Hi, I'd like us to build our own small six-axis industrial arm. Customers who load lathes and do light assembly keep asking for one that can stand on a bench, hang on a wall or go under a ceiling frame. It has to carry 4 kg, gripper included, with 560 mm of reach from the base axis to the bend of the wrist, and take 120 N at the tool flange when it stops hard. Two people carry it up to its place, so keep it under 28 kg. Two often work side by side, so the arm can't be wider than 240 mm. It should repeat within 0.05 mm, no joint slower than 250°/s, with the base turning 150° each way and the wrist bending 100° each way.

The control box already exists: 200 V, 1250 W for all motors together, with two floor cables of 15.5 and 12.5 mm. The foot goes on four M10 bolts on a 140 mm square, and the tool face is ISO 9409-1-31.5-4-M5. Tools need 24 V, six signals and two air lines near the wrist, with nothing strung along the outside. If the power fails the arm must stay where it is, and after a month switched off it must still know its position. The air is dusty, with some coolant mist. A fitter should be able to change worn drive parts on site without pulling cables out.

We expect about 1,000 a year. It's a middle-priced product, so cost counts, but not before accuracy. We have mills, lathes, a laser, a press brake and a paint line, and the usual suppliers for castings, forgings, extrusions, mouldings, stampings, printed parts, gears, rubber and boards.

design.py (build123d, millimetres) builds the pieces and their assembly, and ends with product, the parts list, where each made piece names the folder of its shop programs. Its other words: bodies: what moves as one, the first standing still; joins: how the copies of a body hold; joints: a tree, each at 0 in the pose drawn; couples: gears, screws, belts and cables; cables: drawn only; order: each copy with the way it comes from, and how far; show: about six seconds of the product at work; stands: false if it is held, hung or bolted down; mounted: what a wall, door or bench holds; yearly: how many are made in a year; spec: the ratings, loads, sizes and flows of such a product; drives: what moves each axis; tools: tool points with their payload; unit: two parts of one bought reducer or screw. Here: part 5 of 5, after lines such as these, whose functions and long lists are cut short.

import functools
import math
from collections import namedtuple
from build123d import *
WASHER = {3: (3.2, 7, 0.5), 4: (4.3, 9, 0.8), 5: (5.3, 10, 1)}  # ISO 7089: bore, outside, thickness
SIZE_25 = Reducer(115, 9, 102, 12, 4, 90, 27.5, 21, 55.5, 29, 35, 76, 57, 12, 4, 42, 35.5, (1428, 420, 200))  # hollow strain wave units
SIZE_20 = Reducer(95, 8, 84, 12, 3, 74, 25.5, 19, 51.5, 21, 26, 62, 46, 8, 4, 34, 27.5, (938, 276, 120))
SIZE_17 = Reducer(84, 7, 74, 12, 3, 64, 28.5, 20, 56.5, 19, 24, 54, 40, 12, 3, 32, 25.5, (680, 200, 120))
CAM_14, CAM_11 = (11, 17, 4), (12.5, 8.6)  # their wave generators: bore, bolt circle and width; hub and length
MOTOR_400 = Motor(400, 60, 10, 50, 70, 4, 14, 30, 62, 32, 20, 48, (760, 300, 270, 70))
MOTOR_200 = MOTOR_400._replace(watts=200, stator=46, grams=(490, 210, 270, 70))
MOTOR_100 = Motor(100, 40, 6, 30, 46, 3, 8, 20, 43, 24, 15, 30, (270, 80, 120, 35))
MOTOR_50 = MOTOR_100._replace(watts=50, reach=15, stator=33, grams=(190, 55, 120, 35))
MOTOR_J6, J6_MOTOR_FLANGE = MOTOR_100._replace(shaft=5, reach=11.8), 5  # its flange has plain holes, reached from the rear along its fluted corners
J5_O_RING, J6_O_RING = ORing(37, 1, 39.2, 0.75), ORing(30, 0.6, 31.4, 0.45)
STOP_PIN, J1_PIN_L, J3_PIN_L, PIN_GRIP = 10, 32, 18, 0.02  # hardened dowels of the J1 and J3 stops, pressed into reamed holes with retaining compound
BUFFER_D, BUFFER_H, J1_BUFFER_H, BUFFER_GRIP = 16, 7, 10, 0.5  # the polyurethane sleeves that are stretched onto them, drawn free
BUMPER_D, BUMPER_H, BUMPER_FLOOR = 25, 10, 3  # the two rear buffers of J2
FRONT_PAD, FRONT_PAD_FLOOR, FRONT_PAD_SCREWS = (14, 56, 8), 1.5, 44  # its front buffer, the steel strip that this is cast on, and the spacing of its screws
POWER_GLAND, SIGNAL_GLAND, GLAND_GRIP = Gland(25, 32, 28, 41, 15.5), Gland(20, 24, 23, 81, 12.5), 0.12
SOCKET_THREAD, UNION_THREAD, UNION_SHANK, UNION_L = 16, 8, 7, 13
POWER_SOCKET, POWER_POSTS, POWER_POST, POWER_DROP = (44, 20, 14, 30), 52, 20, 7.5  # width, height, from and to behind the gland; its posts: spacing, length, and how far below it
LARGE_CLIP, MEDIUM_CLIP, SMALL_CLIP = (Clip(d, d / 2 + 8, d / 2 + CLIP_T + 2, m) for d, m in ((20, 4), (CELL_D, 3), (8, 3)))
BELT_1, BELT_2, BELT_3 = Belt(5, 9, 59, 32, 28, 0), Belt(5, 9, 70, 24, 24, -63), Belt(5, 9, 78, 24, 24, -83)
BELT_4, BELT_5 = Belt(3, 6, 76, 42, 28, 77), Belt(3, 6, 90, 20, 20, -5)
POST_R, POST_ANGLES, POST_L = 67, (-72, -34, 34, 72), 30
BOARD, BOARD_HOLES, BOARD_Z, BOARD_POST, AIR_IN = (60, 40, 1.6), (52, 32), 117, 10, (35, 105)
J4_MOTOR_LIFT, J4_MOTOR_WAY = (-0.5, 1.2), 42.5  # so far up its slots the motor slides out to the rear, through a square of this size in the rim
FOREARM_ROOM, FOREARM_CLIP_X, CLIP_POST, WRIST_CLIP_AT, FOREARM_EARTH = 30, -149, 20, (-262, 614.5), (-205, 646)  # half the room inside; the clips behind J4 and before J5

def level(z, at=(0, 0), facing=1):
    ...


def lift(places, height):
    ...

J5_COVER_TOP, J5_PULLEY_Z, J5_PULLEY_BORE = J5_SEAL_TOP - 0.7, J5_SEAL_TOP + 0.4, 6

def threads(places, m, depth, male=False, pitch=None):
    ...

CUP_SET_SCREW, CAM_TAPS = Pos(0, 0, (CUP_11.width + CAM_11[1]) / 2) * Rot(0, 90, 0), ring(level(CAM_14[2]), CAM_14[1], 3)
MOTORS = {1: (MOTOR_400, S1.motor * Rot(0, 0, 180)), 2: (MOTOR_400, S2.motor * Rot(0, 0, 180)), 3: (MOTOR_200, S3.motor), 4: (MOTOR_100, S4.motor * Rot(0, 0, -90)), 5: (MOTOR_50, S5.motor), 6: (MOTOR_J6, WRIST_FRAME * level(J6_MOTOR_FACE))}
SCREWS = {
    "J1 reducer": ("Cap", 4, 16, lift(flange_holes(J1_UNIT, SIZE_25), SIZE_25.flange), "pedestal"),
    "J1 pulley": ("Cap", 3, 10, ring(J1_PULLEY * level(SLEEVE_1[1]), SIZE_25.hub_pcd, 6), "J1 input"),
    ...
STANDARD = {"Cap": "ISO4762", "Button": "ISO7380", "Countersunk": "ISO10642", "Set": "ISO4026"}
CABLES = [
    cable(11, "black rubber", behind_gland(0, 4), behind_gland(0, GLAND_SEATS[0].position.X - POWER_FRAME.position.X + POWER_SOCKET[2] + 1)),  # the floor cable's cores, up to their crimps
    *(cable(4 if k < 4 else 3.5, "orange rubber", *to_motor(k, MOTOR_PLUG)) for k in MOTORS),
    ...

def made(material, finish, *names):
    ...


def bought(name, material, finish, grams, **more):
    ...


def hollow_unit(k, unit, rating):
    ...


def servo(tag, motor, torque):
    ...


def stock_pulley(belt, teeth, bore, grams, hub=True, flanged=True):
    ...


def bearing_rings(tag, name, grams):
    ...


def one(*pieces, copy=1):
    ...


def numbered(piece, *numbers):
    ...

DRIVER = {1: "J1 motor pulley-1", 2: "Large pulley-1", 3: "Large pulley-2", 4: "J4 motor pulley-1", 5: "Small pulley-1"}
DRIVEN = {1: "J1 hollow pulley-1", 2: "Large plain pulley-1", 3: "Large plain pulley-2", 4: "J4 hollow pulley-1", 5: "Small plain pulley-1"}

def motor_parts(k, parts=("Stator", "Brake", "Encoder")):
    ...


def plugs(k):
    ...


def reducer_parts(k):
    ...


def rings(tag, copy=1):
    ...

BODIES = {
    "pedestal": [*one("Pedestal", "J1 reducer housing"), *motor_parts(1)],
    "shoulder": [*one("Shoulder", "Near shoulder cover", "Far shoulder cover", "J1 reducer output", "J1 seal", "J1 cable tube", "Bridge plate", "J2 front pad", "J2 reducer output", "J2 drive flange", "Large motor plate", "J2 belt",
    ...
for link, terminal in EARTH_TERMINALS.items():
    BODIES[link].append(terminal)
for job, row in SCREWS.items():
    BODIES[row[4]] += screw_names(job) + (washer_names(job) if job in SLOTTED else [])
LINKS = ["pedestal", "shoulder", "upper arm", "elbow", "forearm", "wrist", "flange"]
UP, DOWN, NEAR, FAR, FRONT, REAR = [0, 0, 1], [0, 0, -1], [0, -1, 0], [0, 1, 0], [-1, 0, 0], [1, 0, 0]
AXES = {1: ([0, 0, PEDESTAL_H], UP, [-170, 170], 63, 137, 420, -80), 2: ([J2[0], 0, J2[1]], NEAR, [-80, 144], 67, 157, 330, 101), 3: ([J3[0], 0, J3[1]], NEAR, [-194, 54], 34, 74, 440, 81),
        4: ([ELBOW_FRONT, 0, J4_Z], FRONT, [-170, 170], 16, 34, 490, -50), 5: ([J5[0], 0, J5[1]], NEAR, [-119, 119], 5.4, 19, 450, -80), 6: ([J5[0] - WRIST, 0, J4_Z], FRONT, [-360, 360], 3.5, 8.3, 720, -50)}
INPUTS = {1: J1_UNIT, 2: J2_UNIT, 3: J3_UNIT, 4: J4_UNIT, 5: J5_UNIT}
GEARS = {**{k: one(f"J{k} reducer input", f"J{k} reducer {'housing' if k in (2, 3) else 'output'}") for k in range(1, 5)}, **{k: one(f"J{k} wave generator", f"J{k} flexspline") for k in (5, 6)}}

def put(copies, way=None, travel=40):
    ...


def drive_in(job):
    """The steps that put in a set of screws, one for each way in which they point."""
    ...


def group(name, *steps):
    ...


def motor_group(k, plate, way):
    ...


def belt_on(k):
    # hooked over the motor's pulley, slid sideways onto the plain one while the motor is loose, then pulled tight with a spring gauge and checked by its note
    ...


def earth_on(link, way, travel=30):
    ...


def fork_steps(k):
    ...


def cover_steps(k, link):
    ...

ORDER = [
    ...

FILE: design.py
    group("elbow", put("Elbow housing-1"), group("J4 gear", put(reducer_parts(4)), put(DRIVEN[4], REAR, 20), *drive_in("J4 pulley")), put("@J4 gear", FRONT, 70), *drive_in("J4 reducer"),
          # In the finished robot the J4 belt is retensioned and its motor changed the same way, with the rear cover and the chin plate off
          motor_group(4, "J4 motor plate-1", FRONT), {"put": ["@J4 motor"], "path": [[0, *J4_MOTOR_LIFT], [125, 0, 0]]}, belt_on(4), *drive_in("J4 motor plate"),
          {"put": ["J4 cable guard-1"], "path": [[40, 0, 0], [0, 0, -15], [0, -85, 0]]}, *drive_in("J4 guard"), put("Cable clip-4", REAR), *drive_in("elbow clip"), *earth_on("elbow", REAR),
          put(reducer_parts(3), NEAR, 70), *drive_in("J3 reducer"), put("J3 stop pin-1", NEAR, 25), put("Stop buffer-1", NEAR, 20), put("Chin plate-1", DOWN, 10), *drive_in("chin plate"), *drive_in("eye")),
    put("@elbow", UP, 140), *fork_steps(3),
    put("Forearm-1", FRONT), put("J4 cable tube-1", FRONT, 290), *drive_in("J4 output"), put("Fork plate-1", FRONT, 130), *drive_in("fork plate"),
    put("Clip post-1", FAR, 85), *drive_in("clip post"), put("Medium clip-3", FAR, 70), *drive_in("forearm clip"), put("Small clip-1", FAR, 20), *drive_in("wrist clip"), *earth_on("forearm", FAR),
    put(one("Motor socket", "Encoder socket"), FAR, 20), *drive_in("wrist sockets"),
    group("outlets", put("Outlet plate-1"), put("Tool socket-1", UP, 20), put("Tool socket nut-1", DOWN, 20), put(numbered("Air union", 3, 4), UP, 20), put(numbered("Air union nut", 3, 4), DOWN, 20)),
    put("Outlet gasket-1", UP, 10), put("@outlets", UP, 30), *drive_in("outlet plate"),
    # In both cup sets the flexspline meets the circular spline first, and the wave generator goes in last
    group("J6 drive", put("J6 adapter-1"), put("J6 O-ring-1", FRONT, 10), put("J6 circular spline-1", FRONT, 20), group("J6 housing", put("J6 housing-1"), put("J6 O-ring-2", REAR, 10)), put("@J6 housing", FRONT), *drive_in("J6 spline"),
          group("J6 output", put("J6 hub-1"), put("J6 flexspline-1", REAR, 15), *drive_in("J6 flexspline"), put(rings("Flange"), FRONT, 15)), put("@J6 output", FRONT),
          group("J6 motor", put(motor_parts(6, ("Stator", "Rotor", "Brake", "Encoder"))), put("J6 O-ring-3", FRONT, 20), put("J6 wave generator-1", FRONT, 20), *drive_in("J6 wave generator")),
          put("@J6 motor", REAR, 30), *drive_in("J6 motor")),
    group("ring", put("J6 ring-1"), put("J6 seal-1", FRONT, 15)),
    group("wrist", put("Wrist body-1"), put("Wrist gasket-1", REAR, 10), put("Wrist plate-1", REAR, 10), *drive_in("wrist plate")),
    put("@wrist", FRONT, 110), put(rings("Wrist"), FAR), put("Wrist stub-1", FAR), *drive_in("J5 stub"), put("Wrist retainer-1", FAR), *drive_in("retainer"),
    put(rings("Pilot"), NEAR), group("J5 housing", put("J5 housing-1"), put(rings("J5"), FAR, 15), put("J5 O-ring-1", NEAR, 10)), put("@J5 housing", NEAR), put("J5 flexspline-1", NEAR), *drive_in("J5 output"), put("J5 circular spline-1", NEAR),
    group("J5 input", put("J5 input shaft-1"), put("J5 wave generator-1", NEAR, 25), *drive_in("J5 wave generator"), put(rings("Cover"), NEAR, 20)), put("@J5 input", NEAR),
    group("J5 cover", put("J5 gear cover-1"), put("J5 seal-1", NEAR, 10), put("J5 O-ring-2", FAR, 10)), put("@J5 cover", NEAR, 25), *drive_in("J5 spline"), *drive_in("J5 gear cover"), put(DRIVEN[5], NEAR, 20), *drive_in("J5 pulley"),
    # The J6 leads go first, plugs ahead, through the wrist's nose and out of the stub; they settle in their channels as the drive follows
    put("@J6 drive", FRONT, 130), put("@ring", FRONT, 15), *drive_in("J6 ring"), put("Tool flange-1", FRONT, 20), *drive_in("tool flange"), {"put": ["Cable tie-1"], "in_place": "tied"},
    {"put": plugs(6), "path": [[-9, 0, 0], [0, 20, 0]]},
    motor_group(5, "J5 motor plate-1", NEAR), put("@J5 motor", NEAR, 100), belt_on(5), *drive_in("J5 motor plate"),
    group("connector plate", put("Connector plate-1"), put(one("Power gland", "Signal gland"), REAR, 20), put(one("Power gland nut", "Signal gland nut"), FRONT, 20), put(one("Power cable", "Signal cable"), REAR),
          put(numbered("Air union", 1, 2), REAR, 20),
          put(numbered("Air union nut", 1, 2), FRONT, 20), *(step for n in (1, 2) for step in (group(f"cell {n}", put(f"Medium clip-{n}"), put(f"Encoder battery-{n}", UP, 35)), put(f"@cell {n}", FRONT, 30))), *drive_in("cell clips"),
          put(numbered("Board post", 1, 2, 3, 4), FRONT, 10), *drive_in("board posts"), put("Junction board-1", FRONT, 10), *drive_in("board"),
          put(numbered("Socket post", 1, 2), FRONT, 30), *drive_in("socket posts"), put("Power socket-1", FRONT, 20), *drive_in("power socket"), put("Power plug-1", FRONT, 15)),
    # The harness has a service loop, so the plugs are mated and the cells changed with the plate held clear of the box
    put("Connector gasket-1", REAR, 10), put("@connector plate", REAR, 90), *drive_in("connector plate"),
    put("Bottom gasket-1", DOWN, 15), put("Bottom plate-1", DOWN, 15), *drive_in("bottom plate"),
    put("Hatch-1", NEAR, 20), *drive_in("near hatch"), put("Hatch-2", FAR, 20), *drive_in("far hatch"),
    *cover_steps(2, "shoulder"), *cover_steps(3, "arm"), *cover_steps(5, "forearm"), put("Elbow gasket-1", REAR, 20), put("Elbow cover-1", REAR, 30), *drive_in("elbow cover"),
]
WHITE, GREY, BLACK = "#eeeef0 paint", "#4b4d50 paint", "black anodised aluminium"
FLAT_SET, CUP_SET = "strain wave reducer, flat cup component set 14 (CSD type, 50 x 11), 80 to 1, 5.4 N m", "strain wave reducer, cup component set 11, 50 to 1, 3.5 N m"

product = {
    "name": "Six-axis industrial robot arm, 4 kg, 560 mm reach",
    "yearly": 1000,
    "pieces": {
        **made("aluminium A356", GREY, "Pedestal"),
        **made("aluminium A356", WHITE, "Shoulder", "Upper arm", "Elbow housing", "Forearm"),
        **made("PC-ABS", "#eeeef0 plastic", "Near shoulder cover", "Far shoulder cover", "Near arm cover", "Far arm cover", "Near forearm cover", "Far forearm cover", "Elbow cover"),
        **made("foam", "light grey rubber", "Shoulder gasket", "Arm gasket", "Forearm gasket", "Elbow gasket"),  # closed-cell nitrile sponge
        **made("rubber NBR", "light grey rubber", "Connector gasket", "Bottom gasket", "Outlet gasket", "Wrist gasket"),
        **made("aluminium 5052-H32", GREY, "Connector plate", "Bottom plate", "Hatch", "Bridge plate"),
        **made("aluminium 5052-H32", WHITE, "Fork plate", "Wrist plate", "Outlet plate", "Chin plate"),
        **made("aluminium 5052-H32", "aluminium", "J1 motor plate", "Large motor plate", "J4 motor plate", "J5 motor plate"),
        **made("aluminium 6061-T6", WHITE, "Wrist body"),
        **made("aluminium 7075-T6", "aluminium", "J2 drive flange", "J3 drive flange", "Support stub", "Wrist stub", "J5 housing", "J6 housing"),
        **made("aluminium 6061-T6", "aluminium", "J1 cable tube", "J4 cable tube", "J1 hollow pulley", "J4 hollow pulley", "J5 gear cover", "J6 adapter"),
        **made("aluminium 6061-T6", BLACK, "J6 ring"),
        **made("alloy steel 42CrMo4", "blackened steel", "J2 input shaft", "J3 input shaft", "J5 input shaft", "J6 hub", "Tool flange"),
        **made("PA6", "light grey plastic", "J2 cable guard", "J3 cable guard"),
        **made("FR4", "green", "Junction board"),
        **made("PA6", "light grey plastic", "J4 cable guard"),
        **made("aluminium 5052-H32", "aluminium", "Wrist retainer"),
        **hollow_unit(1, SIZE_25, "25, 80 to 1, 63 N m"), **hollow_unit(2, SIZE_25, "25, 100 to 1, 67 N m"), **hollow_unit(3, SIZE_20, "20, 80 to 1, 34 N m"), **hollow_unit(4, SIZE_17, "17, 50 to 1, 16 N m"),
        "J5 circular spline": bought(FLAT_SET, "cast iron", "grey steel", 30),
        "J5 flexspline": bought(FLAT_SET, "alloy steel", "bright steel", 8, flexible=True),
        "J5 wave generator": bought(FLAT_SET, "bearing steel", "bright steel", 22, threads=threads(CAM_TAPS, 3, CAM_14[2])),
        "J6 circular spline": bought(CUP_SET, "cast iron", "grey steel", 25),
        "J6 flexspline": bought(CUP_SET, "alloy steel", "bright steel", 10, flexible=True),
        "J6 wave generator": bought(CUP_SET, "bearing steel", "bright steel", 15, threads=threads(lift([CUP_SET_SCREW], CAM_11[0] / 2), 2, (CAM_11[0] - MOTOR_J6.shaft) / 2)),
        **servo("400 W", MOTOR_400, 1.27), **servo("200 W", MOTOR_200, 0.64), **servo("100 W", MOTOR_100, 0.32), **servo("50 W", MOTOR_50, 0.16), **servo("J6", MOTOR_J6, 0.32),
        "Motor plug": bought("keyed, latching plug for power and brake, 6 poles in two rows at 3 mm, 600 V, 8.5 A", "PA6-GF30", "black plastic", 2),
        "Encoder plug": bought("keyed, latching encoder plug, 6 poles at 1.25 mm, 50 V, 1 A", "PA6-GF30", "white plastic", 0.4),
        "Motor socket": bought("keyed, latching in-line socket for power and brake, with a screw ear, 6 poles in two rows at 3 mm, 600 V, 8.5 A", "PA6-GF30", "black plastic", 2.5),
        "Encoder socket": bought("keyed, latching in-line encoder socket, with a screw ear, 6 poles at 1.25 mm, 50 V, 1 A", "PA6-GF30", "white plastic", 1.3),
        **{f"Power {part}": bought(f"keyed, latching power connector, {part}, 40 crimp contacts at 3.8 mm, 600 V, 10 A", "PBT-GF30", "black plastic", 22) for part in ("socket", "plug")},
        "J1 motor pulley": stock_pulley(BELT_1, BELT_1.driver, MOTOR_400.shaft, 58), "Large pulley": stock_pulley(BELT_2, BELT_2.driver, MOTOR_400.shaft, 42),
        "J4 motor pulley": stock_pulley(BELT_4, BELT_4.driver, MOTOR_100.shaft, 15), "Small pulley": stock_pulley(BELT_5, BELT_5.driver, MOTOR_50.shaft, 5, hub=False),
        "Large plain pulley": stock_pulley(BELT_2, BELT_2.driven, MOTOR_400.shaft, 38, flanged=False), "Small plain pulley": stock_pulley(BELT_5, BELT_5.driven, J5_PULLEY_BORE, 4, hub=False, flanged=False),
        **{f"J{k + 1} belt": bought(f"timing belt round-tooth {belt.pitch} mm, {belt.width} wide, endless, {belt.teeth * belt.pitch} long, {belt.teeth} teeth", "rubber", "black rubber", round(belt.teeth * belt.pitch ** 2 * belt.width / 1450, 1), flexible=True)
           for k, belt in enumerate((BELT_1, BELT_2, BELT_3, BELT_4, BELT_5))},
        **bearing_rings("Stub", "thin section bearing 40 x 52 x 7, radial, sealed", 33), **bearing_rings("Pulley", "ball bearing 6902-2RS, 15 x 28 x 7", 16),
        **bearing_rings("Wrist", "flanged ball bearing F6806-2RS, 30 x 42 x 7", 27), **bearing_rings("J5", "flanged ball bearing F6705-2RS, 25 x 32 x 4", 8),
        **bearing_rings("Pilot", "ball bearing 685-2RS, 5 x 11 x 5", 1.9), **bearing_rings("Cover", "ball bearing MR148, open, 8 x 14 x 3.5", 1.9), **bearing_rings("Flange", "crossed roller bearing 30 x 41 x 5", 21),
        "J1 seal": bought("rotary shaft seal 90 x 100 x 5, NBR", "rubber NBR", "black rubber", 9),
        "J6 seal": bought("rotary shaft seal G 35 x 42 x 4, NBR", "rubber NBR", "black rubber", 2.5),
        "J5 seal": bought("rotary shaft seal G 7 x 11 x 2, NBR", "rubber NBR", "black rubber", 0.2),
        **{f"J{k} O-ring": {"bought": f"ORING {size.bore}x{size.cord}", "material": "rubber NBR", "finish": "black rubber"} for k, size in ((5, J5_O_RING), (6, J6_O_RING))},
        "J1 stop pin": bought(f"hardened dowel pin ISO 8734, {STOP_PIN} m6 x {J1_PIN_L}", "bearing steel", "bright steel", 19.6),
        "J3 stop pin": bought(f"hardened pull dowel, {STOP_PIN} m6 x {J3_PIN_L}, tapped M6", "bearing steel", "bright steel", 9),
        **{tag: bought(f"stop sleeve {BUFFER_D} x {STOP_PIN - BUFFER_GRIP} x {high}, polyurethane 90 Shore A", "polyurethane rubber", "light grey plastic", 0.15 * high) for tag, high in (("Stop buffer", BUFFER_H), ("Tall stop buffer", J1_BUFFER_H))},
        "J2 buffer": bought(f"stop buffer {BUMPER_D} x {BUMPER_H}, polyurethane 90 Shore A on a steel washer, counterbored for M4", "polyurethane", "#e4e4e2 plastic", 7),
        "J2 front pad": bought("buffer rail {1} x {0} x {2}, polyurethane 90 Shore A on a steel strip, counterbored for two M3".format(*FRONT_PAD), "polyurethane", "#e4e4e2 plastic", 14.5),
        "Motor post": bought("steel pillar M5 x 30, tapped right through, 8 across flats", "steel", "zinc steel", 9, threads=threads([level(POST_L)], 5, POST_L)),
        "Board post": bought("brass pillar M3 x 10, tapped right through, 5.5 across flats", "brass", "brass", 1.6, threads=threads([level(BOARD_POST)], 3, BOARD_POST)),
        **{tag: bought(f"brass pillar M3 x {long}, tapped right through, 5.5 across flats", "brass", "brass", 3.2, threads=threads([level(long)], 3, long)) for tag, long in (("Clip post", CLIP_POST), ("Socket post", POWER_POST))},
        "Cable tie": bought("cable tie 2.5 x 100, nylon, 80 N", "PA6", "black plastic", 0.1, flexible=True),
        **{f"{tag} gland": bought(f"cable gland M{gland.thread} x 1.5, nylon, IP68", "PA6", "black plastic", 0.7 * gland.thread, threads=threads([Location()], gland.thread, 10, True, 1.5)) for tag, gland in (("Power", POWER_GLAND), ("Signal", SIGNAL_GLAND))},
        **{f"{tag} gland nut": bought(f"locknut M{gland.thread} x 1.5, nylon", "PA6", "black plastic", 2.5, threads=threads([Location()], gland.thread, 6, False, 1.5)) for tag, gland in (("Power", POWER_GLAND), ("Signal", SIGNAL_GLAND))},
        "Power cable": bought("robot power cable, PUR jacket 15.5, screened, 300 V, for six motors, their brakes and earth", "polyurethane", "black rubber", 10),
        "Signal cable": bought("robot signal cable, PUR jacket 12.5, screened pairs, for six encoders and the tool", "polyurethane", "black rubber", 5),
        "Tool socket": bought("panel socket M12 A, 8 poles, 30 V, 2 A, IP67", "brass", "nickel", 16, threads=threads([Location()], SOCKET_THREAD, 12, True, 1.5)),
        "Tool socket nut": bought("locknut M16 x 1.5, brass", "brass", "nickel", 2.8, threads=threads([Location()], SOCKET_THREAD, 3, False, 1.5)),
        "Air union": bought("pneumatic bulkhead union M8 x 1, M5 port to 4 mm push-in, 10 bar", "brass", "nickel", 4, threads=threads([Location()], UNION_THREAD, UNION_SHANK, True, 1)),
        "Air union nut": bought("locknut M8 x 1, brass", "brass", "nickel", 1, threads=threads([Location()], UNION_THREAD, 3, False, 1)),
        **{tag: bought(f"nylon cable clip {clip.d} mm, 10 wide, M{clip.screw}", "PA6", "black plastic", clip.d / 14) for tag, clip in (("Cable clip", LARGE_CLIP), ("Medium clip", MEDIUM_CLIP), ("Small clip", SMALL_CLIP))},
        "Encoder battery": bought("primary lithium cell ER14505, 3.6 V, 2.6 Ah, with leads and plug", "lithium cell", "blue plastic", 19),
        "Earth terminal": bought("ring terminal M4 for the protective earth, two wires of 1.5 mm2, with captive toothed washer", "copper", "tin", 1),
        **{f"Washer M{m}": {"bought": f"ISO7089 M{m}"} for m in WASHER},
        **{f"{kind} screw M{m}x{length}": {"bought": f"{STANDARD[kind]} M{m}x{length}", **({"finish": "bright steel"} if kind == "Button" or (m, length) in ((4, 12), (2.5, 8)) else {})} for kind, m, length, *_ in SCREWS.values()},
    },
    "bodies": BODIES,
    "joins": [["J1 seal-1", "Shoulder-1", "press"], ["J5 seal-1", "J5 gear cover-1", "press"], ["J6 seal-1", "J6 ring-1", "press"], ["Power plug-1", "Power socket-1", "press"], ["Cable tie-1", "Wrist stub-1", "tie"],
              ["J1 stop pin-1", "Pedestal-1", "press"], ["Tall stop buffer-1", "J1 stop pin-1", "press"], ["J3 stop pin-1", "Elbow housing-1", "press"], ["Stop buffer-1", "J3 stop pin-1", "press"],
              *(join for tag, shaft, housing in (("Wrist", "Wrist stub", "Forearm"), ("J5", "Wrist body", "J5 housing"), ("Pilot", "J5 input shaft", "Wrist body")) for join in (
                  [f"{tag} bearing inner ring-1", f"{shaft}-1", "glue"], [f"{tag} bearing outer ring-1", f"{housing}-1", "press"])),
              ["Cover bearing inner ring-1", "J5 input shaft-1", "press"], ["Cover bearing outer ring-1", "J5 gear cover-1", "glue"],
              *([plug, socket, "press"] for k in MOTORS for plug, socket in zip(plugs(k), motor_parts(k, ("Brake", "Encoder")) if k < 6 else one("Motor socket", "Encoder socket"))),  # each plug has a latch too
              *([f"Encoder battery-{n}", f"Medium clip-{n}", "clamp"] for n in (1, 2)),
              *([f"{tag} cable-1", f"{tag} gland-1", "press"] for tag in ("Power", "Signal")),  # the gland's cap squeezes a rubber insert onto the jacket
              *(join for n, (k, link) in enumerate(((2, "Upper arm"), (3, "Elbow housing")), 1) for join in (
                  [f"Stub bearing inner ring-{n}", f"Support stub-{n}", "glue"], [f"Stub bearing outer ring-{n}", f"{link}-1", "press"],
                  [f"Pulley bearing inner ring-{n}", f"J{k} input shaft-1", "press"], [f"Pulley bearing outer ring-{n}", f"J{k} drive flange-1", "glue"]))],
    # The ranges are the controller's; J1, J2 and J3 meet their buffers 0.2 to 1.3 degrees beyond. The controller also keeps the forearm off the pedestal when J2 bows far.
    "joints": [*({"name": f"J{k}", "type": "hinge", "on": LINKS[k - 1], "moves": LINKS[k], "at": at, "axis": axis, "range": travel} for k, (at, axis, travel, *_) in AXES.items()),
               *({"name": f"J{k} input", "type": "hinge", "on": LINKS[k - 1], "moves": f"J{k} input", "at": list(frame.position), "axis": AXES[k][1]} for k, frame in INPUTS.items()),
               *({"name": f"J{k} rotor", "type": "hinge", "on": LINKS[k - 1], "moves": f"J{k} rotor", "at": list(frame.position), "axis": AXES[k][1]} for k, (_, frame) in MOTORS.items())],
    "couples": [*({"follows": f"J{k} input", "drive": f"J{k}", "ratio": AXES[k][6], "between": GEARS[k], "unit": True} for k in INPUTS),
                *({"follows": f"J{k} rotor", "drive": f"J{k} input", "between": [DRIVER[k], DRIVEN[k]], "belt": f"J{k} belt-1"} for k in INPUTS),
                {"follows": "J6 rotor", "drive": "J6", "ratio": AXES[6][6], "between": GEARS[6], "unit": True}],
    "drives": [{"joint": f"J{k}", "by": motor_parts(k, ("Stator", "Rotor")), "rated": rated, "peak": peak, "speed": speed, "brake": True} for k, (_, _, _, rated, peak, speed, _) in AXES.items()],
    "tools": [{"on": "Tool flange-1", "at": AXES[6][0], "payload_kg": 4}],
    # Supply, all from the control box, which holds the six drives, the fuses and the two-channel stop relay; its stop button cuts the drives and the 24 V of the brakes.
    #   Motors, 200 V three-phase from the drives, by the power gland and the power connector behind it: J1 and J2 2.8 A (8.4 A peak), J3 1.6 A (4.8 A), on 0.34 mm2; J4, J5 and J6 1.1 A (3.3 A), on 0.2 mm2.
    #   Earth, 1.5 mm2 from the power connector to a screw of its own in the pedestal, and on from there to one in shoulder, upper arm, elbow and forearm. The wrist has a core of 0.75 mm2 in the J6 cable.
    #   The connector plate is bare under its screws, which earth it; the screens of both floor cables end under one of its posts.
    #   The J6 motor has leads of its own, whose plugs mate with two sockets under the far forearm cover.
    #   Brakes, 24 V from the box's brake outputs, 0.3 A each: one pair in each motor's power cable and plug.
    #   Encoders, 24 V, 0.15 A from the box to the junction board, whose converter gives 5 V, 0.6 A; six RS-485 pairs to the drives. One cable and a plug of its own for each encoder.
    #   Encoder backup, 3.6 V from two cells, 0.3 mA: junction board, a resistor and a diode for each cell, one core in each encoder cable.
    #   Tool, 24 V, 1 A and six signals from the box's I/O: signal gland, two plugs on the junction board, tool socket. Air, 6 bar: two tubes from the connector plate to the outlet plate.
    # In the arm each cable is a bundle of loose ETFE cores in a thin braid, with no jacket. The trunk is drawn without its sleeve and ties
    "cables": CABLES,
    "order": ORDER,
    "show": [{"move": {"J1": 50, "J2": 40, "J3": -5, "J5": 55}, "seconds": 1.2}, {"move": {"J2": 62, "J3": -2, "J5": 30, "J6": 90}, "seconds": 0.7}, {"move": {"J2": 15, "J3": -15, "J5": 90}, "seconds": 0.7},
             {"move": {"J1": -125, "J4": 90, "J5": -60, "J6": -180}, "seconds": 1.5}, {"move": {"J2": 50, "J3": -40, "J4": 0, "J5": 80}, "seconds": 0.9}, {"move": {f"J{k}": 0 for k in AXES}, "seconds": 1.3}],
    "stands": False,
    "mounted": ["Pedestal-1"],
    "spec": {"grams": 25000, "volts": 200, "watts": 1250, "loads": [{"on": "Tool flange-1", "newtons": 120, "way": DOWN}],  # the full payload at 3 g
             "mates": [["Tool flange-1", "PCD 31.5"], ["Pedestal-1", "holes 140"]]},
}
